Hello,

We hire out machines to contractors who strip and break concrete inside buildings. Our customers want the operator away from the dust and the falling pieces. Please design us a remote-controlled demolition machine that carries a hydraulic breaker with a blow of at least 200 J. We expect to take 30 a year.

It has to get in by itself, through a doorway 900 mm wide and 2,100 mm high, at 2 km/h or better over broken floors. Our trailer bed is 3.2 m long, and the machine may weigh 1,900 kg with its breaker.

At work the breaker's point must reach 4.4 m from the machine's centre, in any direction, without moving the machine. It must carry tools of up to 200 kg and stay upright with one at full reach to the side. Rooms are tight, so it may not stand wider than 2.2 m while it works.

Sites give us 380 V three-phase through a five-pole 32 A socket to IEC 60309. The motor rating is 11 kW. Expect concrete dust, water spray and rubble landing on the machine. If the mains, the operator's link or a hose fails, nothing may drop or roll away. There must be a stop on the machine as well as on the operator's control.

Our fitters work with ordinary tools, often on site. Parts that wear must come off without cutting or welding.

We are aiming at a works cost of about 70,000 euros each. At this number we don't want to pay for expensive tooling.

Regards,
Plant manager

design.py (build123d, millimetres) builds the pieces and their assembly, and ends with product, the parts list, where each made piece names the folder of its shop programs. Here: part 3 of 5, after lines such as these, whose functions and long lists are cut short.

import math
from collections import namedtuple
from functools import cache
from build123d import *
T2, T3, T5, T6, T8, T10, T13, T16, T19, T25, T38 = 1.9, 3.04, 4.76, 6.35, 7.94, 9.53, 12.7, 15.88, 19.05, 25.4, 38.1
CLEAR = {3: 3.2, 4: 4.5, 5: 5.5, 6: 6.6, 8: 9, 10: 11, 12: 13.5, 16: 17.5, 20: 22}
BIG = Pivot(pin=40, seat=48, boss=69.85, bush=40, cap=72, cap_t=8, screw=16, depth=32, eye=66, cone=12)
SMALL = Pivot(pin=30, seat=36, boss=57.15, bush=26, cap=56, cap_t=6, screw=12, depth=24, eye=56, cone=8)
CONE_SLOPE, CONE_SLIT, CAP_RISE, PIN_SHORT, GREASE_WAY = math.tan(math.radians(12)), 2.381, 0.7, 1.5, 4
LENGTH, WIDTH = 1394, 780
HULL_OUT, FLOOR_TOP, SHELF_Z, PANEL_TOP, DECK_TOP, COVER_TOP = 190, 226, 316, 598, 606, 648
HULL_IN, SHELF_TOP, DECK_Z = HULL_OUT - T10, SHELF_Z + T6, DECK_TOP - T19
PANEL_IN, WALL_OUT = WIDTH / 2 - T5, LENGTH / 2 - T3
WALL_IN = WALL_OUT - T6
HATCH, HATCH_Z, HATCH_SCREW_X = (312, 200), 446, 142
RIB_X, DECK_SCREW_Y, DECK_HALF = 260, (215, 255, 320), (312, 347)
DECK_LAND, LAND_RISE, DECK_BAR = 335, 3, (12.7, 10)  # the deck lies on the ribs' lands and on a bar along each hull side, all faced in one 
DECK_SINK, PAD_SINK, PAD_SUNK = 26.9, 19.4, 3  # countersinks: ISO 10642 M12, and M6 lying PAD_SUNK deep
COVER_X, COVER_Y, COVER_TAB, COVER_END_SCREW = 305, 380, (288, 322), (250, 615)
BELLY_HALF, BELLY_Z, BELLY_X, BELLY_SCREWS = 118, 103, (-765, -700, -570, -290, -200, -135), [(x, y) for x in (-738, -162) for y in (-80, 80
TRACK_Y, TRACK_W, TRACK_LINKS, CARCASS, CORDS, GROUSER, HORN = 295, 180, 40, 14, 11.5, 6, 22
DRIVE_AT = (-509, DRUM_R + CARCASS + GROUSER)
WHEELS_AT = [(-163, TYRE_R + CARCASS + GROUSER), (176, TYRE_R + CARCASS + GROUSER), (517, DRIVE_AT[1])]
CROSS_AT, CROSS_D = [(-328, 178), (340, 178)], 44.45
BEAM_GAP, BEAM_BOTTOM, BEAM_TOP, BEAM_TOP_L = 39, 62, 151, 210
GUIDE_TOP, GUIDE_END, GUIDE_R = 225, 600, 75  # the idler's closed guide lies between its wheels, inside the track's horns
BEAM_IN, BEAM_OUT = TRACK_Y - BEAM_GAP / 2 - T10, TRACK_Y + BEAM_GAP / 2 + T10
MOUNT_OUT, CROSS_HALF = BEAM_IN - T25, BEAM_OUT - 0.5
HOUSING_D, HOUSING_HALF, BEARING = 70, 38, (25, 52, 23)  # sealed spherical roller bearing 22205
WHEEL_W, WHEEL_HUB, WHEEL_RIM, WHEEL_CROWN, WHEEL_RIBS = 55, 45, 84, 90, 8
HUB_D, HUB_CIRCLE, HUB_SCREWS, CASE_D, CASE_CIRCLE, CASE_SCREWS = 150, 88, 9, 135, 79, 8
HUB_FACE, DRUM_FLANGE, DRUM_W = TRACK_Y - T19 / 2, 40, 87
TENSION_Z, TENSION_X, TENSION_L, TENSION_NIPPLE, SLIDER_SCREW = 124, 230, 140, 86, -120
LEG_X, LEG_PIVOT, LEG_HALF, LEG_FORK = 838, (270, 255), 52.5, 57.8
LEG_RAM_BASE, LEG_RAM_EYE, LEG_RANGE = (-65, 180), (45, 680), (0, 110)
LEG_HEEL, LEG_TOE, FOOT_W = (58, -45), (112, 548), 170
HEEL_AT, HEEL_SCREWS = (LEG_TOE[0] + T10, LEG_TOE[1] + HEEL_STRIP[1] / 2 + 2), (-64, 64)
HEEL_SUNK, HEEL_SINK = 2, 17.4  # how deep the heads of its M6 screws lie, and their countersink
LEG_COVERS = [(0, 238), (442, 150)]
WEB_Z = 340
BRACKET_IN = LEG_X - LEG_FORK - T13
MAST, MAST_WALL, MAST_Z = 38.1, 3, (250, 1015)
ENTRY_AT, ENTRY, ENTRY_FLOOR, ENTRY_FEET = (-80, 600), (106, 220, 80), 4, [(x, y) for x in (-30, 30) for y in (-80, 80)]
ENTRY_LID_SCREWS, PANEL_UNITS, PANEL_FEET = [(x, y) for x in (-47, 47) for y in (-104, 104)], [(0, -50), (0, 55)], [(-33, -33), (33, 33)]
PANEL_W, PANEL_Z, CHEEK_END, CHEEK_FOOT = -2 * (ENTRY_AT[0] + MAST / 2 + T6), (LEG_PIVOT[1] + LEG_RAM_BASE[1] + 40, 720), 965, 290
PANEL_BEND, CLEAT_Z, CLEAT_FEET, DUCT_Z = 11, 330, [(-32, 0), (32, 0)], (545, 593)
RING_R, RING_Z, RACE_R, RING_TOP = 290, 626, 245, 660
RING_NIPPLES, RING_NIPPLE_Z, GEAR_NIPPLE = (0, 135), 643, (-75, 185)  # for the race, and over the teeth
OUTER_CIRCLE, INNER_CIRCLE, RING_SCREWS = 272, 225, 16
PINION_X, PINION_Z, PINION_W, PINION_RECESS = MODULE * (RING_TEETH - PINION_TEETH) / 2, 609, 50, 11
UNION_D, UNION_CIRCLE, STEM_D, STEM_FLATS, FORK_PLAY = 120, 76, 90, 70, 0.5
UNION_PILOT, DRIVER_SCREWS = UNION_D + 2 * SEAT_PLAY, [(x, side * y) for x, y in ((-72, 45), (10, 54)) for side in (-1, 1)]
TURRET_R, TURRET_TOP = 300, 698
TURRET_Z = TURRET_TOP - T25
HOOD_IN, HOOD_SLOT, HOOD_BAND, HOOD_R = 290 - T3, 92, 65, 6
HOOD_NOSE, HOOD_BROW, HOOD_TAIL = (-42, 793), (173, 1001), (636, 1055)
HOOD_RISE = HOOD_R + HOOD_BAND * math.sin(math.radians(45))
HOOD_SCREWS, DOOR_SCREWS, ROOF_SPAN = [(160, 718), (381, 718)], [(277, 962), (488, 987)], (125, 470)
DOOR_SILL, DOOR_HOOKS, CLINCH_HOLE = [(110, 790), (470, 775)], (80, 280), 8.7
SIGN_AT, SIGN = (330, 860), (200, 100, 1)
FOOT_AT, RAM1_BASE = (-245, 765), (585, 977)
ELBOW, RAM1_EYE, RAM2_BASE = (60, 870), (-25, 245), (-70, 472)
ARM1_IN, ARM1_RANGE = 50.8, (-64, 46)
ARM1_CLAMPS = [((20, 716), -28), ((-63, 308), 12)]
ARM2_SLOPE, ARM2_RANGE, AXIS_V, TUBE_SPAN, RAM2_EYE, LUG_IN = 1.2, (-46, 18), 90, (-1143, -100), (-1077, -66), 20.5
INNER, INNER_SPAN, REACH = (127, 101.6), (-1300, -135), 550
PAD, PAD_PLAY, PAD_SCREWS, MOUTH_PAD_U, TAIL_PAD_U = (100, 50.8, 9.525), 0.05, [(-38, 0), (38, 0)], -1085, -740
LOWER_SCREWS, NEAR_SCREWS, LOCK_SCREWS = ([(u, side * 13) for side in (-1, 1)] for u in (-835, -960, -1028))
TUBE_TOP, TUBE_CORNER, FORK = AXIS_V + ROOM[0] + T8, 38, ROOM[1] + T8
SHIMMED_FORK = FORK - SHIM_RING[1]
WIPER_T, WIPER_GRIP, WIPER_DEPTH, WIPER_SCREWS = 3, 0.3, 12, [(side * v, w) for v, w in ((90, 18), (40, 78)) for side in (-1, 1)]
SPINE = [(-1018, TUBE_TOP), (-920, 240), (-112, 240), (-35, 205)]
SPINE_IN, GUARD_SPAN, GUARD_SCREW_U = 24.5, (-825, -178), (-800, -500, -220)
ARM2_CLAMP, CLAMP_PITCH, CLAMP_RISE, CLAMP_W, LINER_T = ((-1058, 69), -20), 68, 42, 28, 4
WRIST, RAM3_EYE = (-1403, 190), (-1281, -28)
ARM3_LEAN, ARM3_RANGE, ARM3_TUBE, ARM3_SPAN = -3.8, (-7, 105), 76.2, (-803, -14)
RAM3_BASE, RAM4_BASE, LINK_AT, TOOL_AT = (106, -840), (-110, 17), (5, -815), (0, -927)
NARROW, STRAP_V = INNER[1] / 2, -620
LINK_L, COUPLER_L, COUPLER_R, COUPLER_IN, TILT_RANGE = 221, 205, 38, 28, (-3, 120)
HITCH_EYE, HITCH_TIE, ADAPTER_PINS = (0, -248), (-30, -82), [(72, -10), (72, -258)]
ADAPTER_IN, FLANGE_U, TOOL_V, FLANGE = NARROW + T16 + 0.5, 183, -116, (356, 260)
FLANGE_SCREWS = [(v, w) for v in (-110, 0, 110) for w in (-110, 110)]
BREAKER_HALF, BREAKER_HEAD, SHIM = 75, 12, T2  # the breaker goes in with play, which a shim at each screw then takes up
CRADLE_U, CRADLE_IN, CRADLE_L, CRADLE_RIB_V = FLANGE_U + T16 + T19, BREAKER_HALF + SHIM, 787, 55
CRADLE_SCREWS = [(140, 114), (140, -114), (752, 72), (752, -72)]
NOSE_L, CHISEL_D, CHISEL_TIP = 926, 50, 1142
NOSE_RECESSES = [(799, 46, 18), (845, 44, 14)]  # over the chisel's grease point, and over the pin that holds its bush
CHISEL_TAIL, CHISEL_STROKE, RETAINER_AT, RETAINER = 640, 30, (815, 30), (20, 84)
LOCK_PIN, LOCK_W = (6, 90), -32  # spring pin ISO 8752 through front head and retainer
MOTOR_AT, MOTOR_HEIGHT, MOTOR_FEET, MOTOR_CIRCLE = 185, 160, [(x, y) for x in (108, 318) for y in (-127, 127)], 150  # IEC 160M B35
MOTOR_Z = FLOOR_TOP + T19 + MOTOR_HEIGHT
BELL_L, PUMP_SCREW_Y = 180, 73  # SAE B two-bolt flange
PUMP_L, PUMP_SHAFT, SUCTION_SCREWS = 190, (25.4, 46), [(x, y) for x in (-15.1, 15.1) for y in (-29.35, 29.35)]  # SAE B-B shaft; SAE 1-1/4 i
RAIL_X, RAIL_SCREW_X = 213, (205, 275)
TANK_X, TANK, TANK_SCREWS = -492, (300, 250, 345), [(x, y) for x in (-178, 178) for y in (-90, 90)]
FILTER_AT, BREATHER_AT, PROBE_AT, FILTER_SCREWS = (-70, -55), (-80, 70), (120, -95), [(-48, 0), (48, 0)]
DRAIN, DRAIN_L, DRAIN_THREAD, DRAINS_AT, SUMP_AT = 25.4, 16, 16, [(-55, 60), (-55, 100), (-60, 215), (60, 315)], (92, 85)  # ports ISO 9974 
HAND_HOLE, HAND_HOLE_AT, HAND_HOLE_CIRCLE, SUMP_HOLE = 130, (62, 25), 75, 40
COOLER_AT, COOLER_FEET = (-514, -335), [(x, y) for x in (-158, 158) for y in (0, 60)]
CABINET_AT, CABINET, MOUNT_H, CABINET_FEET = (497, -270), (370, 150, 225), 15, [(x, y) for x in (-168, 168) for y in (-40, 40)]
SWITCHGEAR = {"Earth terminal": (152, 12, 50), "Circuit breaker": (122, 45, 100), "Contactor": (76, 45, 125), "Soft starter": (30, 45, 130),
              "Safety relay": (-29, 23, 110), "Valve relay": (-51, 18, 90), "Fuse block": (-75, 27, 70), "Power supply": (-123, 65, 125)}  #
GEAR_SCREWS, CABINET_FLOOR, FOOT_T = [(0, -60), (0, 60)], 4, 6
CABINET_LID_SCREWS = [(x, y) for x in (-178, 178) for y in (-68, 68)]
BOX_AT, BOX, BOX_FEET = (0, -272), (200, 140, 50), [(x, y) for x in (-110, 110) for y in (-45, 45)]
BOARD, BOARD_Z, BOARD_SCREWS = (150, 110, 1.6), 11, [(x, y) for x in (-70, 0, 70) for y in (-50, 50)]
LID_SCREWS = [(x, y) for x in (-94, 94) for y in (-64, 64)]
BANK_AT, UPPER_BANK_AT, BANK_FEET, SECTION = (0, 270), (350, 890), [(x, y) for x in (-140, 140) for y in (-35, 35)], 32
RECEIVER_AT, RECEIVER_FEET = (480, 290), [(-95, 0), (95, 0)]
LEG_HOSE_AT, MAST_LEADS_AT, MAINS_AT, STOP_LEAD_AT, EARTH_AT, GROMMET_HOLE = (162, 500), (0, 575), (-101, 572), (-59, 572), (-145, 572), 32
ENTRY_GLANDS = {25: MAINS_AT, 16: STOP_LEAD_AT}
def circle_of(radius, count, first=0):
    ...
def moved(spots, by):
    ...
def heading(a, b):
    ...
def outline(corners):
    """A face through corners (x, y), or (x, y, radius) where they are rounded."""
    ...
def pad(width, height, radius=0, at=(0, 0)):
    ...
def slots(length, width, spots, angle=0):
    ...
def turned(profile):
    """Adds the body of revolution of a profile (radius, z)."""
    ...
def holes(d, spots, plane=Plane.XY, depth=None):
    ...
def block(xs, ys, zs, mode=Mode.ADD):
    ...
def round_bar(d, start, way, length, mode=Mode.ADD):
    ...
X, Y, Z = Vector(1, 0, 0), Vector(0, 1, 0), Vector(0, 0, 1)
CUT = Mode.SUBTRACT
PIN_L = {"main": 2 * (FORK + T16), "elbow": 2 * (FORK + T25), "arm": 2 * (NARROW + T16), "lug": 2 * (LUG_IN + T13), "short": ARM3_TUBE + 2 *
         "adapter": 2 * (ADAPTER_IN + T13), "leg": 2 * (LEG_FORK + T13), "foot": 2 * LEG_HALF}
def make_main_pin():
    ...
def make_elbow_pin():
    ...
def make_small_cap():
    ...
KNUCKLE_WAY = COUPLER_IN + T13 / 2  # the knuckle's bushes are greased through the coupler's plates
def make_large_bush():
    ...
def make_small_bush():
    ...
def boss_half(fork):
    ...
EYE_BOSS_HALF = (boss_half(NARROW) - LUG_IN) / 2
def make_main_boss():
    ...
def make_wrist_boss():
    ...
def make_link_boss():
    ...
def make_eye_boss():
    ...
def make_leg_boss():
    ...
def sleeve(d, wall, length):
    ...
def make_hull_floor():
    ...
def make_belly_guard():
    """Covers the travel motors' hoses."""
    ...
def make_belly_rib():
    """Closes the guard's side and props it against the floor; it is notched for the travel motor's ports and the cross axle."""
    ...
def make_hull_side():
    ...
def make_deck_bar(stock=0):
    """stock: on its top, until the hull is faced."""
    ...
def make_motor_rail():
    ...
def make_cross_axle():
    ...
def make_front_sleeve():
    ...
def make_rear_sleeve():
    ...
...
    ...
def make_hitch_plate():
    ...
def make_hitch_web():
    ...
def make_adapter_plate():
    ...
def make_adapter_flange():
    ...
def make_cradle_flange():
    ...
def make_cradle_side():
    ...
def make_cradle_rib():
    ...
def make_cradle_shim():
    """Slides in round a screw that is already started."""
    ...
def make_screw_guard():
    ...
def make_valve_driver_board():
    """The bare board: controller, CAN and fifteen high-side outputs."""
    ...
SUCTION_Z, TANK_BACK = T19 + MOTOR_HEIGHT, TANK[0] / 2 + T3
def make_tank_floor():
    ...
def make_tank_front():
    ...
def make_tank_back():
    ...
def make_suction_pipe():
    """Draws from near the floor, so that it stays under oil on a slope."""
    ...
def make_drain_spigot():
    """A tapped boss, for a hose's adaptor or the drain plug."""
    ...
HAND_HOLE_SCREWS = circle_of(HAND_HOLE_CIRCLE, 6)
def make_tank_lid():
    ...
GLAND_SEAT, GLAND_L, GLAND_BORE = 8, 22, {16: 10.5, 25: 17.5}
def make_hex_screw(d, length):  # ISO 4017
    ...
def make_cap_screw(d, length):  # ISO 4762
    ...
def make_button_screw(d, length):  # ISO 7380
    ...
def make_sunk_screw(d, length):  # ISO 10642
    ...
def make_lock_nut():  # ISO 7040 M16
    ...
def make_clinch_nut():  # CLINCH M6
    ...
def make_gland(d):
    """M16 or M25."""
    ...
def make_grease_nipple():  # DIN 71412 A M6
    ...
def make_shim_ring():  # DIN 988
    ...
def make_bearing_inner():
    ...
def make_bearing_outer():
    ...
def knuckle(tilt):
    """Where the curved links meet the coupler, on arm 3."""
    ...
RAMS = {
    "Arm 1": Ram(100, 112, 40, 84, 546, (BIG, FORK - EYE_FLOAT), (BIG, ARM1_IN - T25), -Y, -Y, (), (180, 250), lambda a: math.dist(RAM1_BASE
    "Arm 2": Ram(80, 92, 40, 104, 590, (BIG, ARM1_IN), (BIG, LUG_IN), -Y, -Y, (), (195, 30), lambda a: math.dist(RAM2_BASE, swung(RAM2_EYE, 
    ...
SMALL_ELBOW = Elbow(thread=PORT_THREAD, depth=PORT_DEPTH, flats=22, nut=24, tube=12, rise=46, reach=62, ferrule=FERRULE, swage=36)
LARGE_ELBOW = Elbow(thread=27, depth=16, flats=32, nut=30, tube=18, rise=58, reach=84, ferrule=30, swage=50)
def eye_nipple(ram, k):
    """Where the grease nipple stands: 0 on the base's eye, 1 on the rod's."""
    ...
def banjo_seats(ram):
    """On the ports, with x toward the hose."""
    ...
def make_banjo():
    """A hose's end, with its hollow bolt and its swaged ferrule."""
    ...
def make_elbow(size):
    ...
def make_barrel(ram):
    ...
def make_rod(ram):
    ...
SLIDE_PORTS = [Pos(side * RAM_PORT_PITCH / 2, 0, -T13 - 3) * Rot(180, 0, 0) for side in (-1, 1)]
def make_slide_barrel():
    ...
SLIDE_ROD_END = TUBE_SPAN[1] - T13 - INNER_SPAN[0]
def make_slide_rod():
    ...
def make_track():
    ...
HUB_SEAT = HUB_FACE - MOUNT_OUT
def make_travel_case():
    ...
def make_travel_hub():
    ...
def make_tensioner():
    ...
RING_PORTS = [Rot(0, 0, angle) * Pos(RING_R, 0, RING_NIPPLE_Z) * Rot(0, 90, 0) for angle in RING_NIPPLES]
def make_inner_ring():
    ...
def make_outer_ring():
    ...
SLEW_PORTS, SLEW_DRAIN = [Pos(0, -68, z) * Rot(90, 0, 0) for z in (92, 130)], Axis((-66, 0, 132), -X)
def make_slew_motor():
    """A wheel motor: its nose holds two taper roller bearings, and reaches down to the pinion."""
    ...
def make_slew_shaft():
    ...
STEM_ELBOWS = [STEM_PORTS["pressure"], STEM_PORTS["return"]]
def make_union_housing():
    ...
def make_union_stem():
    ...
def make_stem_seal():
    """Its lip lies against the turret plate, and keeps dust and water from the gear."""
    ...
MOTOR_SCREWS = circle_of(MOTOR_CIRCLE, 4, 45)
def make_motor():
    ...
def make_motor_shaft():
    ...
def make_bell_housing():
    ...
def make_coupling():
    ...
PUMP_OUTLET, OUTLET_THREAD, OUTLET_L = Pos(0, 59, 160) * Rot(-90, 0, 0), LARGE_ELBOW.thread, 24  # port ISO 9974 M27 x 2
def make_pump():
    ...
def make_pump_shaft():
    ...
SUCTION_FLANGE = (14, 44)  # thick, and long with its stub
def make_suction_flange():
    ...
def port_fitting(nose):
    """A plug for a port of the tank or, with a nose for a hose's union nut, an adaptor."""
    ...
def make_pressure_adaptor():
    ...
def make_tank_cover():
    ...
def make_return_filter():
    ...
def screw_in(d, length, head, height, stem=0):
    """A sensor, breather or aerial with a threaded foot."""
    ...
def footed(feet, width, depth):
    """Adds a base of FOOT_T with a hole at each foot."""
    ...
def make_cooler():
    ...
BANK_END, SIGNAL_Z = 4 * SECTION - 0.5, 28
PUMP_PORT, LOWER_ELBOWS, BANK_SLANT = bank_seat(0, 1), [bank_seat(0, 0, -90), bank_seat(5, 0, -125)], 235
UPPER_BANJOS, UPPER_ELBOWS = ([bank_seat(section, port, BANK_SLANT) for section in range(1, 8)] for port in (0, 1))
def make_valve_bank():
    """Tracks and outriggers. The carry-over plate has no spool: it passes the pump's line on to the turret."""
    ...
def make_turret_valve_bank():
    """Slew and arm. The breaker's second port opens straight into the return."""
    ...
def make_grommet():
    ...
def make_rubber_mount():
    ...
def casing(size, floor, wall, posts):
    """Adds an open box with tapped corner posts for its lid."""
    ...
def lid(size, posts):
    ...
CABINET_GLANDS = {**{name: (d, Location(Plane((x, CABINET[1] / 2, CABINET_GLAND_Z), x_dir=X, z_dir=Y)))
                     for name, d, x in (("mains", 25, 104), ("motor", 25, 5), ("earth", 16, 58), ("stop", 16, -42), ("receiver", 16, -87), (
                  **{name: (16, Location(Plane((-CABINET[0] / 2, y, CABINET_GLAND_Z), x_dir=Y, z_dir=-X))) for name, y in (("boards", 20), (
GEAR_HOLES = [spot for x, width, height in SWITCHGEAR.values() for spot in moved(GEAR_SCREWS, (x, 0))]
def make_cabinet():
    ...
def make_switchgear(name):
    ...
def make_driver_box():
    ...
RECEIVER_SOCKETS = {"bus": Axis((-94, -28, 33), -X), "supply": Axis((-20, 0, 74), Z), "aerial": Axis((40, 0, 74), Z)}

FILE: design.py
def make_receiver():
    with BuildPart() as piece:
        footed(RECEIVER_FEET, 214, 60)
        extrude(pad(164, 104, 10), 62)
        for socket in RECEIVER_SOCKETS.values():  # screw-locked, with cord grips
            round_bar(16, socket.position, -socket.direction, 12)
    return piece.part


ENTRY_PORTS = {d: Pos(y - ENTRY_AT[0], z - ENTRY_AT[1]) * Rot(180, 0, 0) for d, (y, z) in ENTRY_GLANDS.items()}
UNIT_SCREWS = [spot for at in PANEL_UNITS for spot in moved(PANEL_FEET, at)]


def make_inlet():  # IEC 60309, 32 A, five poles
    with BuildPart() as piece:
        footed(PANEL_FEET, 86, 86)
        round_bar(72, (0, 0, 0), Z, 80)
        round_bar(58, (0, 0, 80), -Z, 45, CUT)
        for x, y in circle_of(15, 5, 270):
            round_bar(6, (x, y, 30), Z, 40)
        block((-8, 8), (30, 42), (12, 42))  # the switch's handle
    return piece.part


def make_stop_button():
    with BuildPart() as piece:
        footed(PANEL_FEET, 86, 86)
        turned([(0, 0), (32, 0), (32, 42), (14, 42), (14, 56), (20, 56), (20, 64), (14, 70), (0, 70)])
    return piece.part


def make_entry_box():
    with BuildPart() as piece:
        casing(ENTRY, ENTRY_FLOOR, 2, ENTRY_LID_SCREWS)
        holes(CLEAR[6], ENTRY_FEET, depth=10)
        for d, at in ENTRY_PORTS.items():
            round_bar(d + 7, at.position, Z, GLAND_SEAT)
            round_bar(d, at.position, Z, GLAND_SEAT, CUT)
    return piece.part


def make_entry_lid():
    """Inlet and stop button stand on it on their gaskets; their screws go into blind bosses."""
    with BuildPart() as piece:
        add(lid(ENTRY, ENTRY_LID_SCREWS))
        holes(30, PANEL_UNITS)
        for x, y in UNIT_SCREWS:
            round_bar(12, (x, y, 0), -Z, 7)
        holes(6, UNIT_SCREWS, Plane.XY.offset(3), 8)
    return piece.part


def make_cable_cleat():
    """Grips the trailing cable, so that its plug hangs slack."""
    with BuildPart() as piece:
        extrude(pad(88, 50, 5), FOOT_T)
        holes(CLEAR[8], CLEAT_FEET)
        extrude(Plane.XZ * outline([(-20, 0), (20, 0), (20, 44, 14), (-20, 44, 14)]), 25, both=True)
        holes(21, [(0, 24)], Plane.XZ)
    return piece.part


def make_work_light():
    with BuildPart() as piece:
        extrude(pad(40, 116, 6), FOOT_T)
        holes(CLEAR[6], [(0, -LAMP_Y), (0, LAMP_Y)])
        extrude(Plane.XZ * outline([(-16, 0), (20, 0), (42, 80, 8), (8, 98, 5)]), 33, both=True)
    return piece.part


# ---------------------------------------------------------------- breaker and control box

BREAKER_PORTS = [(150, 205, w) for w in (58, -58)]


def make_breaker():
    half = [(BREAKER_HEAD, -85), (95, -85), (112, -136), (168, -136), (185, -85), (700, -80), (715, -94), (CRADLE_L - 4, -94)]
    with BuildPart() as piece:
        extrude(outline(half + [(x, -y) for x, y in half[::-1]]), BREAKER_HALF, both=True)
        holes(20, CRADLE_SCREWS)
        round_bar(119, (CRADLE_L - 4, 0, 0), X, 106)
        fillet(piece.edges().filter_by(GeomType.CIRCLE).group_by(Axis.X)[-1], 10)
        round_bar(86, (CRADLE_L, 0, 0), X, NOSE_L - CRADLE_L)
        chamfer(piece.edges().filter_by(GeomType.CIRCLE).group_by(Axis.X)[-1], 6)
        round_bar(CHISEL_D + 0.2, (CHISEL_TAIL - CHISEL_STROKE, 0, 0), X, 400, CUT)
        holes(RETAINER[0], [RETAINER_AT])
        round_bar(LOCK_PIN[0], (RETAINER_AT[0], -60, LOCK_W), Y, 120, CUT)
        for x, y, d in NOSE_RECESSES:
            round_bar(d, (x, y, 24), Z, 40, CUT)
        for x, y, z in BREAKER_PORTS:  # flat-face couplings, G1/2
            round_bar(26, (50, 80, z), Y, y - 62)
            round_bar(32, (x, y, z), -X, 125)
    return piece.part

def make_chisel():
    """It hangs on the retainer at the end of its notch; the work pushes it back against the piston."""
    r, (x, y), d = CHISEL_D / 2, RETAINER_AT, RETAINER[0] + 0.1
    with BuildPart() as piece:
        revolve(outline([(CHISEL_TAIL, 0), (CHISEL_TAIL, r - 2), (CHISEL_TAIL + 2, r), (CHISEL_TIP - 45, r), (CHISEL_TIP, 2), (CHISEL_TIP, 0)]), Axis.X)
        extrude(slots(CHISEL_STROKE + d, d, [(x + CHISEL_STROKE / 2, y)]), r, both=True, mode=CUT)
    return piece.part


def make_chisel_retainer():
    with BuildPart() as piece:
        Cylinder(RETAINER[0] / 2, RETAINER[1])
        round_bar(LOCK_PIN[0] + 0.5, (0, -RETAINER[0], LOCK_W), Y, 2 * RETAINER[0], CUT)
    return piece.part


def make_control_box():
    length, half = 350, 100
    with BuildPart() as piece:
        extrude(Plane.ZX * pad(2 * half - 10, length - 10, 22, (0, length / 2)), 78)
        extrude(Plane.ZX.offset(78) * pad(2 * half, length, 25, (0, length / 2)), 26)
        for y in (81, 95):  # the rubber bumper's beads
            extrude(Plane.ZX.offset(y) * pad(2 * half + 6, length + 6, 28, (0, length / 2)), 6)
        round_bar(24, (length - 10, 52, 0), X, 36)  # the socket for a cable, under its cap
        for z in (18 - half, half - 18):  # guard hoops
            extrude(Pos(0, 0, z - 8) * outline([(4, 60), (length - 4, 60), (length - 4, 244, 42), (4, 244, 42)]), 16)
            extrude(Pos(0, 0, z - 8) * outline([(21, 104), (length - 21, 104), (length - 21, 227, 25), (21, 227, 25)]), 16, mode=CUT)
        for x in (85, 280):  # joysticks
            for d, y, high in ((52, 104, 18), (16, 122, 30), (28, 152, 56)):
                round_bar(d, (x, y, 0), Y, high)
        for d, high in ((18, 40), (34, 18)):  # stop button
            round_bar(d, (182, 104 + (d > 20) * 34, 0), Y, high)
        for x in (60, 130, 160, 205, 235, 305):  # switches
            round_bar(9, (x, 104, 50), Y, 20)
        for x in (150, 215):  # the buttons for reset and for the motor
            round_bar(22, (x, 104, -50), Y, 8)
    return piece.part


# ---------------------------------------------------------------- where the links stand

SIDE, END = Location(Plane.XZ), Location(Plane.YZ)
NEAR, FAR, UP, DOWN, FRONT, REAR = -Y, Y, Z, -Z, -X, X
HALF_TURN, FLIP = Rot(0, 0, 180), Rot(180, 0, 0)
ENDS = [HALF_TURN, Location()]
ARM1 = SIDE * Pos(*FOOT_AT)
ARM2 = ARM1 * Pos(*ELBOW) * Rot(0, 0, ARM2_SLOPE)
TUBE = ARM2 * Pos(0, AXIS_V)
ARM3 = ARM2 * Pos(*WRIST) * Rot(0, 0, ARM3_LEAN - ARM2_SLOPE)
TOOL = ARM3 * Pos(*TOOL_AT) * Rot(0, 0, -ARM3_LEAN)
CRADLE = TOOL * Pos(CRADLE_U, TOOL_V)
HOOD_TOP = SIDE * Pos(*HOOD_BROW) * Rot(0, 0, heading(HOOD_BROW, HOOD_TAIL)) * Pos(0, HOOD_RISE)
MOTOR = Pos(MOTOR_AT, 0, MOTOR_Z)
BELL = MOTOR * Rot(0, -90, 0)
TANK_AT = Pos(TANK_X, 0, FLOOR_TOP)
TANK_LID = TANK_AT * Pos(0, 0, TANK[2] + T13)
CABINET_BASE = Pos(*CABINET_AT, SHELF_TOP + MOUNT_H)
MAST_AT = Pos(LEG_X + LEG_FORK + T13 + MAST / 2, 0, 0)
MAST_TOP = MAST_AT * Pos(0, 0, MAST_Z[1] + T6)
LEG_NAMES = ["front near leg", "front far leg", "rear near leg", "rear far leg"]
LEGS = [Location(Plane((a * LEG_X, b * LEG_PIVOT[0], LEG_PIVOT[1]), x_dir=Y * b, z_dir=X * b)) for a in (-1, 1) for b in (-1, 1)]


def toward(a, b):
    """A place at a with its x toward b and the same pin direction."""
    return Location(Plane(a.position, x_dir=b.position - a.position, z_dir=Plane(a).z_dir))


def axis_of(place, name="z"):
    return getattr(Plane(place), name + "_dir")


def pair(frame, inside, t):
    """A plate on the near and on the far side of a link."""
    return [frame * Pos(0, 0, inside), frame * Pos(0, 0, -inside - t)]


def outward(frame, half):
    return [frame * Pos(0, 0, half), frame * FLIP * Pos(0, 0, half)]


def spread(frames, spots, z=0):
    return [frame * Pos(x, y, z) for frame in frames for x, y in spots]


def placed(piece, places):
    return [place * piece for place in places]


KNUCKLE = ARM3 * Pos(*knuckle(0))
LINK, COUPLER = toward(ARM3 * Pos(*LINK_AT), KNUCKLE), toward(KNUCKLE, TOOL * Pos(*HITCH_EYE))
RAM_ENDS = {"arm 1": (SIDE * Pos(*RAM1_BASE), ARM1 * Pos(*RAM1_EYE)), "arm 2": (ARM1 * Pos(*RAM2_BASE), ARM2 * Pos(*RAM2_EYE)),
            "arm 3": (ARM3 * Pos(*RAM3_BASE), ARM2 * Pos(*RAM3_EYE)), "tilt": (ARM3 * Pos(*RAM4_BASE), KNUCKLE),
            **{name: (leg * Pos(*LEG_RAM_BASE), leg * Pos(*LEG_RAM_EYE)) for name, leg in zip(LEG_NAMES, LEGS)}}
BARRELS = {name: toward(*ends) for name, ends in RAM_ENDS.items()}
RODS = {name: toward(*ends[::-1]) * HALF_TURN for name, ends in RAM_ENDS.items()}
SLIDE_RAM_AT = TUBE * Pos(TUBE_SPAN[1] - T13, 0) * Rot(0, -90, 0)
DRIVES = outward(SIDE * Pos(*DRIVE_AT), MOUNT_OUT)
STATIONS = [at for side in (0, 1) for wheel in WHEELS_AT for at in [outward(SIDE * Pos(*wheel), TRACK_Y)[side]]]
WHEEL_SIDES = [at for station in STATIONS for at in outward(station, HOUSING_HALF)]
CROSS_ENDS = [at for cross in CROSS_AT for at in outward(SIDE * Pos(*cross), BEAM_OUT)]
UPPER_BANK, UPPER_BOX = outward(SIDE * Pos(*UPPER_BANK_AT), FORK + T16)
BANKS, BOXES = [Pos(*BANK_AT, SHELF_TOP), UPPER_BANK], [Pos(*BOX_AT, SHELF_TOP), UPPER_BOX]
GROMMETS = [turn * END * Pos(side * LEG_HOSE_AT[0], LEG_HOSE_AT[1], WALL_IN) for turn in (HALF_TURN, Pos()) for side in (-1, 1)] + spread([END], [MAST_LEADS_AT, MAINS_AT, STOP_LEAD_AT], WALL_IN)
ENTRY_BASE, CLEAT_PAD = END * Pos(*ENTRY_AT, BRACKET_IN + T6), END * Pos(ENTRY_AT[0], CLEAT_Z, LEG_X + LEG_FORK + T13)
ON_PANEL, CLEAT = spread([ENTRY_BASE], PANEL_UNITS, ENTRY[2] + 3), CLEAT_PAD * Pos(0, 0, T8)
SLEW_MOTOR = Pos(PINION_X, 0, TURRET_TOP)
ADAPTORS = [SLEW_MOTOR * at for at in SLEW_PORTS] + [SLIDE_RAM_AT * at for at in SLIDE_PORTS]
MAIN_ADAPTORS = [BELL * Pos(0, 0, BELL_L) * PUMP_OUTLET, BANKS[0] * PUMP_PORT]
MAIN_ELBOWS = [BANKS[0] * at for at in LOWER_ELBOWS] + STEM_ELBOWS
MOUTH = [TUBE * Pos(TUBE_SPAN[0], 0) * END * FLIP * turn for turn in ENDS]
CLAMPS = [frame * Pos(*at, half) * Rot(0, 0, angle) for frame, half, (at, angle) in
          [(ARM1, ARM1_IN + T16, clamp) for clamp in ARM1_CLAMPS] + [(ARM2, FORK, ARM2_CLAMP)]]
CLAMPS += [at * FLIP * Pos(0, 0, 2 * (ARM1_IN + T16)) for at in CLAMPS[:2]]  # on the far side
EARTH = END * Pos(*EARTH_AT, WALL_IN) * FLIP
SUCTION_AT = TANK_AT * Pos(TANK_BACK, 0, SUCTION_Z)
DRAINS = spread([TANK_AT * END], DRAINS_AT, TANK_BACK)
SUMP = TANK_AT * Pos(*SUMP_AT) * FLIP
TENSIONERS = [Pos(TENSION_X, side * TRACK_Y, TENSION_Z) * Rot(0, 90, 0) * turn for side, turn in zip((-1, 1), ENDS)]
SILL = toward(*spread([SIDE], DOOR_SILL))
HOOKS = [Location(Plane((SILL * Pos(u, 0, side * (HOOD_IN + T3))).position, x_dir=axis_of(SILL, "y"), z_dir=axis_of(SILL, "x") * -side)) for side in (1, -1) for u in DOOR_HOOKS]
EYES = [COUPLER * Pos(0, 0, side * (LUG_IN + EYE_BOSS_HALF)) * turn * Rot(0, 0, -90 * side) for side, turn in ((1, Location()), (-1, FLIP))]  # x toward the grease nipple
SHIMS = [at * Pos(u, v) * Rot(0, 0, 180 * (v < 0)) for at in outward(CRADLE, BREAKER_HALF) for u, v in CRADLE_SCREWS]  # y away from the breaker's axis
COVERS = [end * Pos(0, 0, COVER_TOP - T3) for end in ENDS]


def inboard(place):
    """An outrigger's pin has its cap toward the chassis."""
    return place if axis_of(place).X * place.position.X < 0 else place * FLIP


# role: piece, place, size, length
PINS = {"foot": ("Main pin", ARM1, BIG, "main"), "elbow": ("Elbow pin", ARM2, BIG, "elbow"), "arm 1 base": ("Main pin", RAM_ENDS["arm 1"][0], BIG, "main"),
        "arm 1 eye": ("Arm pin", RAM_ENDS["arm 1"][1], BIG, "arm"), "arm 2 base": ("Arm pin", RAM_ENDS["arm 2"][0], BIG, "arm"), "wrist": ("Arm pin", ARM3, BIG, "arm"),
        "arm 2 eye": ("Lug pin", RAM_ENDS["arm 2"][1], BIG, "lug"),
        "arm 3 eye": ("Link pin", RAM_ENDS["arm 3"][1], SMALL, "arm"), "link": ("Link pin", LINK, SMALL, "arm"), "knuckle": ("Link pin", KNUCKLE, SMALL, "arm"),
        "tool": ("Link pin", TOOL, SMALL, "arm"), "hitch eye": ("Link pin", TOOL * Pos(*HITCH_EYE), SMALL, "arm"), "tie": ("Link pin", TOOL * Pos(*HITCH_TIE), SMALL, "arm"),
        "arm 3 base": ("Short pin", RAM_ENDS["arm 3"][0], SMALL, "short"), "tilt base": ("Short pin", RAM_ENDS["tilt"][0], SMALL, "short"),
        **{f"adapter {k}": ("Adapter pin", TOOL * Pos(*at), SMALL, "adapter") for k, at in enumerate(ADAPTER_PINS)},
        **{name: ("Leg pin", inboard(leg), SMALL, "leg") for name, leg in zip(LEG_NAMES, LEGS)},
        **{name + " base": ("Leg pin", inboard(RAM_ENDS[name][0]), SMALL, "leg") for name in LEG_NAMES},
        **{name + " eye": ("Foot pin", inboard(RAM_ENDS[name][1]), SMALL, "foot") for name in LEG_NAMES}}
# role: piece, place with x toward the grease nipple, size, the fork's half width
BOSSES = {"foot": ("Main boss", ARM1 * Rot(0, 0, 50), BIG, SHIMMED_FORK), "elbow": ("Main boss", ARM1 * Pos(*ELBOW) * Rot(0, 0, 45), BIG, SHIMMED_FORK),
          "wrist": ("Wrist boss", ARM3 * Rot(0, 0, 90), BIG, NARROW), "link": ("Link boss", ARM3 * Pos(*LINK_AT) * HALF_TURN, SMALL, NARROW),
          "tool": ("Link boss", TOOL * Rot(0, 0, 200), SMALL, NARROW), "hitch eye": ("Link boss", COUPLER * Pos(COUPLER_L, 0) * Rot(0, 0, -90), SMALL, NARROW),
          **{name: ("Leg boss", leg * Rot(0, 0, 250), SMALL, LEG_FORK) for name, leg in zip(LEG_NAMES, LEGS)}}
# joint: cylinder, copy number, the body of its base and of its rod's eye
RAM_JOINTS = {"arm 1": ("Arm 1", 1, "turret", "arm 1"), "arm 2": ("Arm 2", 1, "arm 1", "arm 2"), "arm 3": ("Arm 3", 1, "arm 3", "telescope"), "tilt": ("Tilt", 1, "arm 3", "link"),
              **{name: ("Leg", k + 1, "chassis", name) for k, name in enumerate(LEG_NAMES)}}
NIPPLES = {**{role: at * Pos(size.boss / 2, 0) * Rot(0, 90, 0) for role, (piece, at, size, fork) in BOSSES.items()},
           **{f"knuckle {k}": at * Pos(COUPLER_R, 0, KNUCKLE_WAY - LUG_IN - EYE_BOSS_HALF) * Rot(0, 90, 0) for k, at in enumerate(EYES)},
           **{f"tensioner {k}": at * Pos(0, 18, TENSION_NIPPLE) * Rot(-90, 0, 0) for k, at in enumerate(TENSIONERS)},
           **{f"{name} {end}": frames[name] * eye_nipple(RAMS[row[0]], k) for name, row in RAM_JOINTS.items() for k, (end, frames) in enumerate((("barrel", BARRELS), ("rod", RODS)))},
           **{f"race {k}": at for k, at in enumerate(RING_PORTS)}, "gear": Pos(*GEAR_NIPPLE, TURRET_TOP)}
BANJOS = {(name, k): BARRELS[name] * seat for name, row in RAM_JOINTS.items() for k, seat in enumerate(banjo_seats(RAMS[row[0]]))}


def in_tube(sides, spots, height):
    return [TUBE * at for at in on_sides(sides, spots, height)]


PADS = [at * FLIP for at in in_tube(FIXED_SIDES, PADS_AT, FIXED_SEAT) + in_tube(SET_SIDES, PADS_AT, SET_SEAT)]  # z toward the inner tube


def places_in(table, piece):
    return [row[1] for row in table.values() if row[0] == piece]


def pin_ends(size, rise=0):
    return [at * Pos(0, 0, PIN_L[length] / 2 + CAP_RISE + rise) for piece, at, kind, length in PINS.values() if kind is size]


def bush_places(size):
    return [end for piece, at, kind, fork in BOSSES.values() if kind is size for end in outward(at, boss_half(fork))]


if __name__ == "__main__":
    assembly = Compound(children=[
        Pos(0, 0, FLOOR_TOP - T8) * make_hull_floor(),  # Hull floor-1
        Location() * make_belly_guard(),  # Belly guard-1
        *placed(make_belly_rib(), pair(SIDE, BELLY_HALF - T8 - 6, T8)),  # Belly rib
        *placed(make_hex_screw(8, 16), [at * FLIP for at in spread([Pos()], BELLY_SCREWS, FLOOR_TOP - T8 - T10)]),  # Belly screw
        *placed(make_hull_side(), pair(SIDE, HULL_IN, T10)),  # Hull side
        *placed(make_motor_rail(), [Pos(MOTOR_AT, y, FLOOR_TOP) for x, y in MOTOR_FEET[:2]]),  # Motor rail
        *placed(make_cross_axle(), spread([SIDE], CROSS_AT)),  # Cross axle
        *placed(make_front_sleeve(), outward(SIDE * Pos(*CROSS_AT[0]), HULL_OUT)),  # Front sleeve
        *placed(make_rear_sleeve(), outward(SIDE * Pos(*CROSS_AT[1]), HULL_OUT)),  # Rear sleeve
        Pos(0, 0, SHELF_Z) * make_near_shelf(),  # Near shelf-1
        Pos(0, 0, SHELF_Z) * make_far_shelf(),  # Far shelf-1
        *placed(make_deck_rib(), [half * END * Pos(0, 0, x - T25 / 2) for half in ENDS for x in (-RIB_X, RIB_X)]),  # Deck rib
        *placed(make_deck_bar(), [Pos(0, side * (HULL_OUT - DECK_BAR[0] / 2), DECK_Z - DECK_BAR[1]) for side in (-1, 1)]),  # Deck bar
        HALF_TURN * END * Pos(0, 0, WALL_IN) * make_front_wall(),  # Front wall-1
        END * Pos(0, 0, WALL_IN) * make_rear_wall(),  # Rear wall-1
        *placed(make_grommet(), GROMMETS),  # Grommet
        *placed(make_bracket_plate(), [end * END * Pos(0, 0, x) for x in (BRACKET_IN, LEG_X + LEG_FORK) for end in ENDS]),  # Bracket plate
        *placed(make_bracket_web(), [end * END * Pos(0, WEB_Z, LEG_X) * turn for end in ENDS for turn in ENDS]),  # Bracket web
        SIDE * Pos(0, 0, PANEL_IN) * make_near_panel(),  # Near panel-1
        SIDE * Pos(0, 0, -PANEL_IN) * make_far_panel(),  # Far panel-1
        *placed(make_hatch_tab(), [at * turn * Pos(HATCH_SCREW_X, 0) for at in outward(SIDE * Pos(0, HATCH_Z), PANEL_IN - T6) for turn in ENDS]),  # Hatch tab
        *placed(make_hatch(), outward(SIDE * Pos(0, HATCH_Z), PANEL_IN)),  # Hatch
        *placed(make_button_screw(6, 12), spread(outward(SIDE * Pos(0, HATCH_Z), WIDTH / 2), [(-HATCH_SCREW_X, 0), (HATCH_SCREW_X, 0)])),  # Hatch screw
        MAST_AT * Pos(0, 0, MAST_Z[0]) * make_mast(),  # Mast-1
        Location() * make_mast_panel(),  # Mast panel-1
        *placed(make_entry_cheek(), pair(SIDE * Pos(0, 0, -ENTRY_AT[0]), PANEL_W / 2, T6)),  # Entry cheek
        END * Pos(0, 0, WALL_OUT) * make_entry_duct(),  # Entry duct-1
        CLEAT_PAD * make_cleat_pad(),  # Cleat pad-1
        MAST_TOP * Pos(0, 0, -T6) * make_mast_top(),  # Mast top-1
        MAST_TOP * make_work_light(),  # Work light-1
        *placed(make_cap_screw(6, 12), spread([MAST_TOP], [(0, -LAMP_Y), (0, LAMP_Y)], FOOT_T)),  # Light screw
        MAST_TOP * Pos(ANTENNA_X, 0) * screw_in(6, 8, 11, 70),  # Aerial-1
        Pos(0, 0, DECK_Z) * make_deck(),  # Deck-1
        *placed(make_sunk_screw(12, 45), [Pos(a * RIB_X, b * y, DECK_TOP) for a in (-1, 1) for b in (-1, 1) for y in DECK_SCREW_Y]),  # Deck screw
        *placed(make_deck_cover(), COVERS),  # Deck cover
        *placed(make_button_screw(6, 10), [end * Pos(COVER_TAB[0], b * COVER_TAB[1], DECK_TOP + T3) for end in ENDS for b in (-1, 1)]
                + [end * END * Pos(b * COVER_END_SCREW[0], COVER_END_SCREW[1], LENGTH / 2) for end in ENDS for b in (-1, 1)]),  # Cover screw

        *placed(make_leg_side(), [at for leg in LEGS for at in pair(leg, LEG_HALF - T8, T8)]),  # Leg side
        *placed(make_lower_leg_cover(), [toward(leg * Pos(*LEG_HEEL), leg * Pos(*LEG_TOE)) * Pos(LEG_COVERS[0][0] + LEG_COVERS[0][1] / 2, 0) * Rot(-90, 0, 0) for leg in LEGS]),  # Lower leg cover
        *placed(make_upper_leg_cover(), [toward(leg * Pos(*LEG_HEEL), leg * Pos(*LEG_TOE)) * Pos(LEG_COVERS[1][0] + LEG_COVERS[1][1] / 2, 0) * Rot(-90, 0, 0) for leg in LEGS]),  # Upper leg cover
        *placed(make_foot(), LEGS),  # Foot
        *placed(make_heel_strip(), [leg * Pos(*HEEL_AT) * Rot(0, 90, 0) for leg in LEGS]),  # Heel strip
        *placed(make_sunk_screw(6, 12), spread([leg * Pos(*HEEL_AT) * Rot(0, 90, 0) for leg in LEGS], [(x, 0) for x in HEEL_SCREWS], T8 - HEEL_SUNK)),  # Heel screw
        *placed(make_barrel(RAMS["Leg"]), [BARRELS[name] for name in LEG_NAMES]),  # Leg barrel
        *placed(make_rod(RAMS["Leg"]), [RODS[name] for name in LEG_NAMES]),  # Leg rod

        *placed(make_beam_side(), pair(SIDE, BEAM_IN, T10) + pair(SIDE, BEAM_OUT - T10, T10)),  # Beam side
        *placed(make_beam_sole(), [Pos(80, y, BEAM_BOTTOM) for y in (-TRACK_Y, TRACK_Y)]),  # Beam sole
        *placed(make_beam_top(), [Pos(x, y, z - T6) for x, z in ((6, BEAM_TOP), (GUIDE_END - GUIDE_R - BEAM_TOP_L / 2, GUIDE_TOP - 5)) for y in (-TRACK_Y, TRACK_Y)]),  # Beam top
        *placed(make_tension_stop(), [Pos(TENSION_X, y, 0) * Rot(0, -90, 0) for y in (-TRACK_Y, TRACK_Y)]),  # Tension stop
        *placed(make_motor_spacer(), pair(SIDE, MOUNT_OUT, T25)),  # Motor spacer
        *placed(make_motor_plate(), pair(SIDE, MOUNT_OUT - T19, T19)),  # Motor plate
        *placed(make_tensioner(), TENSIONERS),  # Track tensioner
        *placed(make_idler_slider(), pair(SIDE * Pos(*WHEELS_AT[2]), BEAM_OUT - T10 - T38, T38)),  # Idler slider
        *placed(make_hex_screw(12, 35), outward(SIDE * Pos(WHEELS_AT[2][0] + SLIDER_SCREW, TENSION_Z), BEAM_OUT)),  # Slider screw
        *placed(make_wheel_housing(), STATIONS),  # Wheel housing
        *placed(make_wheel_axle(), STATIONS),  # Wheel axle
        *placed(make_bearing_outer(), spread(WHEEL_SIDES, [(0, 0)], -BEARING[2])),  # Bearing outer ring
        *placed(make_bearing_inner(), spread(WHEEL_SIDES, [(0, 0)], -BEARING[2])),  # Bearing inner ring
        *placed(make_road_wheel(), WHEEL_SIDES),  # Road wheel
        *placed(make_tyre(), WHEEL_SIDES),  # Tyre
        *placed(make_small_cap(), spread(WHEEL_SIDES, [(0, 0)], WHEEL_HUB) + CROSS_ENDS),  # Hub cap
        *placed(make_hex_screw(12, 25), spread(spread(WHEEL_SIDES, [(0, 0)], WHEEL_HUB) + CROSS_ENDS, [(0, 0)], SMALL.cap_t)),  # Hub screw
        *placed(make_travel_case(), DRIVES),  # Travel motor
        *placed(make_travel_hub(), DRIVES),  # Travel hub
        *placed(make_hex_screw(10, 30), spread([at * FLIP for at in DRIVES], circle_of(CASE_CIRCLE, CASE_SCREWS), T19)),  # Travel motor screw
        *placed(make_sprocket(), spread(DRIVES, [(0, 0)], HUB_SEAT)),  # Sprocket
        *placed(make_drive_drum(), spread(DRIVES, [(0, 0)], HUB_SEAT + T19)),  # Drive drum
        *placed(make_cap_screw(10, 80), spread(DRIVES, circle_of(HUB_CIRCLE, HUB_SCREWS), HUB_SEAT + T19 + DRUM_FLANGE)),  # Drum screw
        *placed(make_track(), [SIDE * Pos(0, 0, w) for w in (TRACK_Y, -TRACK_Y)]),  # Track

        MOTOR * make_motor(),  # Electric motor-1
        MOTOR * make_motor_shaft(),  # Motor shaft-1
        MOTOR * make_coupling(),  # Coupling-1
        BELL * make_bell_housing(),  # Bell housing-1
        BELL * Pos(0, 0, BELL_L) * make_pump(),  # Pump-1
        BELL * Pos(0, 0, BELL_L) * make_pump_shaft(),  # Pump shaft-1
        *placed(make_pressure_adaptor(), MAIN_ADAPTORS),  # Pressure adaptor
        *placed(make_elbow(LARGE_ELBOW), MAIN_ELBOWS),  # Large elbow
        *placed(make_elbow(SMALL_ELBOW), [UPPER_BANK * at for at in UPPER_ELBOWS]),  # Small elbow
        *placed(port_fitting(True), ADAPTORS),  # Hose adaptor
        BELL * Pos(0, 0, BELL_L + PUMP_L) * make_suction_flange(),  # Suction flange-1
        *placed(make_cap_screw(10, 30), spread([BELL], SUCTION_SCREWS, BELL_L + PUMP_L + SUCTION_FLANGE[0])),  # Suction screw
        *placed(make_hex_screw(16, 40), spread([MOTOR * END], MOTOR_SCREWS, 15)),  # Bell screw
        *placed(make_hex_screw(12, 35), spread([BELL], [(0, -PUMP_SCREW_Y), (0, PUMP_SCREW_Y)], BELL_L + 14)),  # Pump screw
        *placed(make_hex_screw(12, 35), spread([MOTOR], MOTOR_FEET, 20 - MOTOR_HEIGHT)),  # Motor screw
        *placed(make_hex_screw(12, 25), [Pos(MOTOR_AT + x, y, FLOOR_TOP - T8) * FLIP for x in RAIL_SCREW_X for _, y in MOTOR_FEET[:2]]),  # Rail screw
        TANK_AT * make_tank_floor(),  # Tank floor-1
        TANK_AT * HALF_TURN * make_tank_front(),  # Tank front-1
        TANK_AT * make_tank_back(),  # Tank back-1
        SUCTION_AT * make_suction_pipe(),  # Suction pipe-1
        *placed(make_drain_spigot(), DRAINS + [SUMP]),  # Drain spigot
        *placed(port_fitting(True), spread(DRAINS, [(0, 0)], DRAIN_L)),  # Drain adaptor
        SUMP * Pos(0, 0, DRAIN_L) * port_fitting(False),  # Drain plug-1
        TANK_LID * Pos(0, 0, -T13) * make_tank_lid(),  # Tank lid-1
        TANK_LID * Pos(*HAND_HOLE_AT) * make_tank_cover(),  # Tank cover-1
        *placed(make_hex_screw(6, 16), spread([TANK_LID], moved(HAND_HOLE_SCREWS, HAND_HOLE_AT), FOOT_T)),  # Tank cover screw
        *placed(make_hex_screw(8, 12), spread([TANK_AT], TANK_SCREWS, T3)),  # Tank screw
        TANK_LID * Pos(*FILTER_AT) * make_return_filter(),  # Return filter-1
        *placed(make_hex_screw(8, 20), spread([TANK_LID], moved(FILTER_SCREWS, FILTER_AT), FOOT_T + 4)),  # Filter screw
        TANK_LID * Pos(*BREATHER_AT) * screw_in(24, 12, 46, 40, 120),  # Breather-1
        TANK_LID * Pos(*PROBE_AT) * screw_in(12, 12, 16, 30, 150),  # Temperature sensor-1
        Pos(*COOLER_AT, SHELF_TOP) * make_cooler(),  # Oil cooler-1
        BANKS[0] * make_valve_bank(),  # Valve bank-1
        BANKS[1] * make_turret_valve_bank(),  # Turret valve bank-1
        BANKS[0] * Pos(BANK_END, 0, 60) * Rot(0, 90, 0) * screw_in(12, 10, 18, 40),  # Pressure sensor-1
        Pos(*RECEIVER_AT, SHELF_TOP) * make_receiver(),  # Radio receiver-1
        ON_PANEL[0] * make_inlet(),  # Power inlet-1
        ON_PANEL[1] * make_stop_button(),  # Emergency stop button-1
        ENTRY_BASE * make_entry_box(),  # Entry box-1
        ENTRY_BASE * Pos(0, 0, ENTRY[2]) * make_entry_lid(),  # Entry lid-1
        CLEAT * make_cable_cleat(),  # Cable cleat-1
        *placed(make_hex_screw(8, 12), spread([CLEAT], CLEAT_FEET, FOOT_T)),  # Cleat screw
        EARTH * sleeve(14, 3.8, 2),  # Earth washer-1
        EARTH * Pos(0, 0, 2) * sleeve(13, 3.3, 2),  # Earth lug-1
        EARTH * Pos(0, 0, 4) * make_hex_screw(6, 10),  # Earth screw-1
        *placed(make_driver_box(), BOXES),  # Driver box
        *placed(make_valve_driver_board(), spread(BOXES, [(0, 0)], BOARD_Z)),  # Valve driver board
        *placed(make_cap_screw(3, 6), spread(BOXES, BOARD_SCREWS, BOARD_Z + BOARD[2])),  # Board screw

        *placed(lid(BOX, LID_SCREWS), spread(BOXES, [(0, 0)], BOX[2])),  # Driver box lid
        *placed(make_rubber_mount(), spread([CABINET_BASE], CABINET_FEET, -MOUNT_H)),  # Cabinet mount
        CABINET_BASE * make_cabinet(),  # Cabinet-1
        CABINET_BASE * Pos(0, 0, CABINET[2]) * lid(CABINET, CABINET_LID_SCREWS),  # Cabinet lid-1
        *placed(make_gland(25), [CABINET_BASE * at for d, at in CABINET_GLANDS.values() if d == 25] + [ENTRY_BASE * ENTRY_PORTS[25]]),  # Large gland
        *placed(make_gland(16), [CABINET_BASE * at for d, at in CABINET_GLANDS.values() if d == 16] + [ENTRY_BASE * ENTRY_PORTS[16]]),  # Small gland
        CABINET_BASE * Pos(SWITCHGEAR["Earth terminal"][0], 0, CABINET_FLOOR) * make_switchgear("Earth terminal"),  # Earth terminal-1
        CABINET_BASE * Pos(SWITCHGEAR["Circuit breaker"][0], 0, CABINET_FLOOR) * make_switchgear("Circuit breaker"),  # Circuit breaker-1
        CABINET_BASE * Pos(SWITCHGEAR["Contactor"][0], 0, CABINET_FLOOR) * make_switchgear("Contactor"),  # Contactor-1
        CABINET_BASE * Pos(SWITCHGEAR["Soft starter"][0], 0, CABINET_FLOOR) * make_switchgear("Soft starter"),  # Soft starter-1
        CABINET_BASE * Pos(SWITCHGEAR["Phase monitor"][0], 0, CABINET_FLOOR) * make_switchgear("Phase monitor"),  # Phase monitor-1
        CABINET_BASE * Pos(SWITCHGEAR["Safety relay"][0], 0, CABINET_FLOOR) * make_switchgear("Safety relay"),  # Safety relay-1
        CABINET_BASE * Pos(SWITCHGEAR["Valve relay"][0], 0, CABINET_FLOOR) * make_switchgear("Valve relay"),  # Valve relay-1
        CABINET_BASE * Pos(SWITCHGEAR["Fuse block"][0], 0, CABINET_FLOOR) * make_switchgear("Fuse block"),  # Fuse block-1
        CABINET_BASE * Pos(SWITCHGEAR["Power supply"][0], 0, CABINET_FLOOR) * make_switchgear("Power supply"),  # Power supply-1
        *placed(make_cap_screw(4, 8), spread([CABINET_BASE], GEAR_HOLES, CABINET_FLOOR + 4)),  # Switchgear screw
        *placed(make_cap_screw(4, 8), spread(BOXES, LID_SCREWS, BOX[2] + 3) + spread([CABINET_BASE], CABINET_LID_SCREWS, CABINET[2] + 3)
                + spread([ENTRY_BASE], ENTRY_LID_SCREWS, ENTRY[2] + 3)),  # Lid screw
        *placed(make_cap_screw(6, 12), spread(BANKS, BANK_FEET, FOOT_T) + spread(BOXES, BOX_FEET, FOOT_T) + spread([Pos(*COOLER_AT, SHELF_TOP)], COOLER_FEET, FOOT_T)
                + spread([CABINET_BASE], CABINET_FEET, CABINET_FLOOR) + spread([Pos(*RECEIVER_AT, SHELF_TOP)], RECEIVER_FEET, FOOT_T) + spread(ON_PANEL, PANEL_FEET, FOOT_T)),  # Mounting screw
        *placed(make_cap_screw(6, 10), spread([ENTRY_BASE], ENTRY_FEET, ENTRY_FLOOR)),  # Entry screw

        Location() * make_inner_ring(),  # Slew inner ring-1
        Location() * make_outer_ring(),  # Slew outer ring-1
        *placed(make_hex_screw(12, 45), spread([Pos(0, 0, DECK_Z) * FLIP], circle_of(INNER_CIRCLE, RING_SCREWS))),  # Inner ring screw
        *placed(make_hex_screw(12, 70), spread([Pos(0, 0, RING_Z) * FLIP], circle_of(OUTER_CIRCLE, RING_SCREWS, 180 / RING_SCREWS))),  # Outer ring screw
        Location() * make_union_housing(),  # Rotary union-1
        Location() * make_union_stem(),  # Union stem-1
        Pos(0, 0, TURRET_Z) * make_stem_seal(),  # Stem seal-1
        *placed(make_hex_screw(10, 30), spread([Pos(0, 0, DECK_Z) * FLIP], circle_of(UNION_CIRCLE, 4, 45), 12)),  # Union screw
        Pos(0, 0, TURRET_TOP) * make_union_driver(),  # Union driver-1
        *placed(make_hex_screw(8, 20), spread([Pos(0, 0, TURRET_TOP)], DRIVER_SCREWS, T8)),  # Driver screw
        SLEW_MOTOR * make_slew_motor(),  # Slew motor-1
        SLEW_MOTOR * make_slew_shaft(),  # Slew shaft-1
        *placed(make_hex_screw(12, 35), spread([Pos(0, 0, TURRET_TOP)], SLEW_SCREWS, 16)),  # Slew motor screw
        Pos(PINION_X, 0, PINION_Z) * make_pinion(),  # Pinion-1
        Pos(PINION_X, 0, PINION_Z + PINION_RECESS) * FLIP * make_pinion_washer(),  # Pinion washer-1
        Pos(PINION_X, 0, PINION_Z + PINION_RECESS - 4) * FLIP * make_hex_screw(8, 20),  # Pinion screw-1
        Pos(0, 0, TURRET_Z) * make_turret_plate(),  # Turret plate-1
        *placed(make_turret_cheek(), pair(SIDE, FORK, T16)),  # Turret cheek
        SIDE * make_turret_tray(),  # Turret tray-1
        *placed(make_hood_lug(), pair(SIDE, HOOD_IN - T10, T10)),  # Hood lug
        SIDE * Pos(0, 0, HOOD_IN) * make_near_hood(),  # Near hood-1
        SIDE * Pos(0, 0, -HOOD_IN) * make_far_hood(),  # Far hood-1
        HOOD_TOP * Pos(sum(ROOF_SPAN) / 2, 0) * Rot(-90, 0, 0) * make_hood_roof(),  # Hood roof-1
        *placed(make_hood_door(), pair(SIDE, HOOD_IN + T3, T2)),  # Hood door
        *placed(make_door_hook(), HOOKS),  # Door hook
        *placed(make_warning_sign(), outward(SIDE * Pos(*SIGN_AT), HOOD_IN + T3 + T2)),  # Warning sign
        *placed(make_clinch_nut(), [at * FLIP for spot in DOOR_SCREWS for at in outward(SIDE * Pos(*spot), HOOD_IN)]),  # Door nut
        *placed(make_hex_screw(8, 12), [at for spot in HOOD_SCREWS for at in outward(SIDE * Pos(*spot), HOOD_IN + T3)]),  # Hood screw
        *placed(make_button_screw(6, 10), [at for spot in DOOR_SCREWS for at in outward(SIDE * Pos(*spot), HOOD_IN + T3 + T2)]),  # Door screw
        HOOD_TOP * Pos(-58, T3, 130) * make_control_box(),  # Control box-1

        *placed(make_arm1_side(), pair(ARM1, ARM1_IN, T16)),  # Arm 1 side
        *placed(make_arm1_doubler(), pair(ARM1, ARM1_IN - T25, T25)),  # Arm 1 doubler
        ARM1 * make_arm1_back(),  # Arm 1 back-1
        ARM1 * make_arm1_shin(),  # Arm 1 shin-1
        ARM1 * make_arm1_brow(),  # Arm 1 brow-1
        *placed(make_clamp_spacer(), spread(CLAMPS, clamp_screws((0, 0), 0))),  # Clamp spacer
        *placed(make_hose_clamp(), spread(CLAMPS, [(0, 0)], CLAMP_RISE)),  # Hose clamp
        *placed(make_clamp_liner(), spread(CLAMPS, [(0, 0)], CLAMP_RISE - LINER_T)),  # Clamp liner
        *placed(make_hex_screw(6, 55), spread(CLAMPS, clamp_screws((0, 0), 0), CLAMP_RISE + T6)),  # Clamp screw
        TUBE * make_upper_tube_half(),  # Upper tube half-1
        TUBE * FLIP * make_lower_tube_half(),  # Lower tube half-1
        TUBE * Pos(TUBE_SPAN[0], 0) * END * make_mouth_collar(),  # Mouth collar-1
        TUBE * Pos(TUBE_SPAN[1] - T13, 0) * END * make_tube_end(),  # Tube end-1
        *placed(make_arm2_cheek(), pair(ARM2, FORK, T25)),  # Arm 2 cheek
        *placed(make_cylinder_lug(), pair(ARM2, LUG_IN, T13)),  # Cylinder lug
        *placed(make_spine_side(), pair(ARM2, SPINE_IN, T5)),  # Spine side
        ARM2 * make_spine_top(),  # Spine top-1
        ARM2 * make_hose_guard(),  # Hose guard-1
        *placed(make_button_screw(6, 10), [ARM2 * Pos(u, SPINE[1][1] + T3) * Rot(-90, 0, 0) for u in GUARD_SCREW_U]),  # Guard screw
        TUBE * make_inner_tube(),  # Inner tube-1
        TUBE * Pos(INNER_SPAN[0] - T19, 0) * END * make_bulkhead(),  # Bulkhead-1
        *placed(make_head_plate(), pair(ARM2, NARROW, T16)),  # Head plate
        *placed(make_fixed_carrier(), in_tube(FIXED_SIDES, [(0, 0)], FIXED_SEAT)),  # Fixed carrier
        *placed(make_adjusting_carrier(), in_tube(SET_SIDES, [(0, 0)], SET_SEAT)),  # Adjusting carrier
        *placed(make_carrier_shim(), in_tube(SET_SIDES, [(0, 0)], SET_SEAT + T6)),  # Carrier shim
        *placed(make_wear_pad(), PADS),  # Wear pad
        *placed(make_sunk_screw(6, 12), spread(PADS, PAD_SCREWS, PAD[2] - PAD_SUNK)),  # Pad screw
        *placed(make_button_screw(8, 20), in_tube(FIXED_SIDES, fixed_screws, TUBE_OUT) + in_tube(SET_SIDES, LOCK_SCREWS, TUBE_OUT)),  # Carrier screw
        *placed(make_wiper(), MOUTH),  # Wiper
        *placed(make_wiper_plate(), spread(MOUTH, [(0, 0)], WIPER_T)),  # Wiper plate
        *placed(make_button_screw(6, 16), spread(MOUTH, WIPER_SCREWS, WIPER_T + T3)),  # Wiper screw
        SLIDE_RAM_AT * make_slide_barrel(),  # Telescope barrel-1
        SLIDE_RAM_AT * make_slide_rod(),  # Telescope rod-1
        *placed(make_hex_screw(12, 30), spread([SLIDE_RAM_AT * FLIP], RAM_FLANGE_SCREWS, T13)),  # Telescope screw
        SLIDE_RAM_AT * Pos(0, 0, SLIDE_ROD_END + T19) * make_hex_screw(16, 40),  # Rod screw-1
        ARM3 * make_arm3_tube(),  # Arm 3 tube-1
        *placed(make_arm3_head(), pair(ARM3, ARM3_TUBE / 2, T10)),  # Arm 3 head
        *placed(make_arm3_doubler(), pair(ARM3, ARM3_TUBE / 2 - T6, T6)),  # Arm 3 doubler
        *placed(make_arm3_foot(), pair(ARM3, ARM3_TUBE / 2, T10)),  # Arm 3 foot
        ARM3 * Pos(0, STRAP_V) * make_hose_strap(),  # Hose strap-1
        BARRELS["arm 1"] * make_barrel(RAMS["Arm 1"]),  # Arm 1 barrel-1
        RODS["arm 1"] * make_rod(RAMS["Arm 1"]),  # Arm 1 rod-1
        BARRELS["arm 2"] * make_barrel(RAMS["Arm 2"]),  # Arm 2 barrel-1
        RODS["arm 2"] * make_rod(RAMS["Arm 2"]),  # Arm 2 rod-1
        BARRELS["arm 3"] * make_barrel(RAMS["Arm 3"]),  # Arm 3 barrel-1
        RODS["arm 3"] * make_rod(RAMS["Arm 3"]),  # Arm 3 rod-1
        BARRELS["tilt"] * make_barrel(RAMS["Tilt"]),  # Tilt barrel-1
        RODS["tilt"] * make_rod(RAMS["Tilt"]),  # Tilt rod-1
        *placed(make_banjo(), [*BANJOS.values(), *(UPPER_BANK * at for at in UPPER_BANJOS)]),  # Banjo fitting
        *placed(make_curved_link(), pair(LINK, NARROW, T16)),  # Curved link
        *placed(make_coupler_plate(), pair(COUPLER, COUPLER_IN, T13)),  # Coupler plate
        *placed(make_hitch_plate(), pair(TOOL, NARROW, T16)),  # Hitch plate
        TOOL * Pos(88, (ADAPTER_PINS[0][1] + ADAPTER_PINS[1][1]) / 2) * END * make_hitch_web(),  # Hitch web-1
        *placed(make_adapter_plate(), pair(TOOL, ADAPTER_IN, T13)),  # Adapter plate
        TOOL * Pos(FLANGE_U, TOOL_V) * END * make_adapter_flange(),  # Adapter flange-1
        CRADLE * END * Pos(0, 0, -T19) * make_cradle_flange(),  # Cradle flange-1
        *placed(make_hex_screw(16, 60), spread([CRADLE * END * FLIP], FLANGE_SCREWS, T16 + T19)),  # Flange screw
        *placed(make_lock_nut(), spread([CRADLE * END], FLANGE_SCREWS)),  # Flange nut
        *placed(make_cradle_side(), pair(CRADLE, CRADLE_IN, T13)),  # Cradle side
        *placed(make_cradle_rib(), [at * Pos(0, v + T10 / 2) * Rot(90, 0, 0) for at in outward(CRADLE, CRADLE_IN + T13) for v in (-CRADLE_RIB_V, CRADLE_RIB_V)]),  # Cradle rib
        *placed(make_cradle_shim(), SHIMS),  # Cradle shim
        *placed(make_screw_guard(), spread(outward(CRADLE, CRADLE_IN + T13), CRADLE_SCREWS)),  # Screw guard
        *placed(make_cap_screw(20, 45), spread(outward(CRADLE, CRADLE_IN + T13), CRADLE_SCREWS)),  # Breaker screw
        CRADLE * make_breaker(),  # Breaker-1
        CRADLE * make_chisel(),  # Chisel-1
        CRADLE * Pos(*RETAINER_AT) * make_chisel_retainer(),  # Chisel retainer-1
        CRADLE * Pos(RETAINER_AT[0], LOCK_PIN[1] / 2, LOCK_W) * Rot(90, 0, 0) * sleeve(LOCK_PIN[0], 1.2, LOCK_PIN[1]),  # Retainer lock-1

        *placed(make_main_boss(), places_in(BOSSES, "Main boss")),  # Main boss
        *placed(make_wrist_boss(), places_in(BOSSES, "Wrist boss")),  # Wrist boss
        *placed(make_link_boss(), places_in(BOSSES, "Link boss")),  # Link boss
        *placed(make_leg_boss(), places_in(BOSSES, "Leg boss")),  # Leg boss
        *placed(make_eye_boss(), EYES),  # Eye boss
        *placed(make_large_bush(), bush_places(BIG)),  # Large bush
        *placed(make_small_bush(), bush_places(SMALL) + spread(EYES, [(0, 0)], EYE_BOSS_HALF)),  # Small bush
        *placed(make_shim_ring(), outward(ARM1, SHIMMED_FORK) + outward(ARM2, SHIMMED_FORK)),  # Pivot shim
        *placed(make_grease_nipple(), NIPPLES.values()),  # Grease nipple
        *placed(make_main_pin(), places_in(PINS, "Main pin")),  # Main pin
        *placed(make_elbow_pin(), places_in(PINS, "Elbow pin")),  # Elbow pin
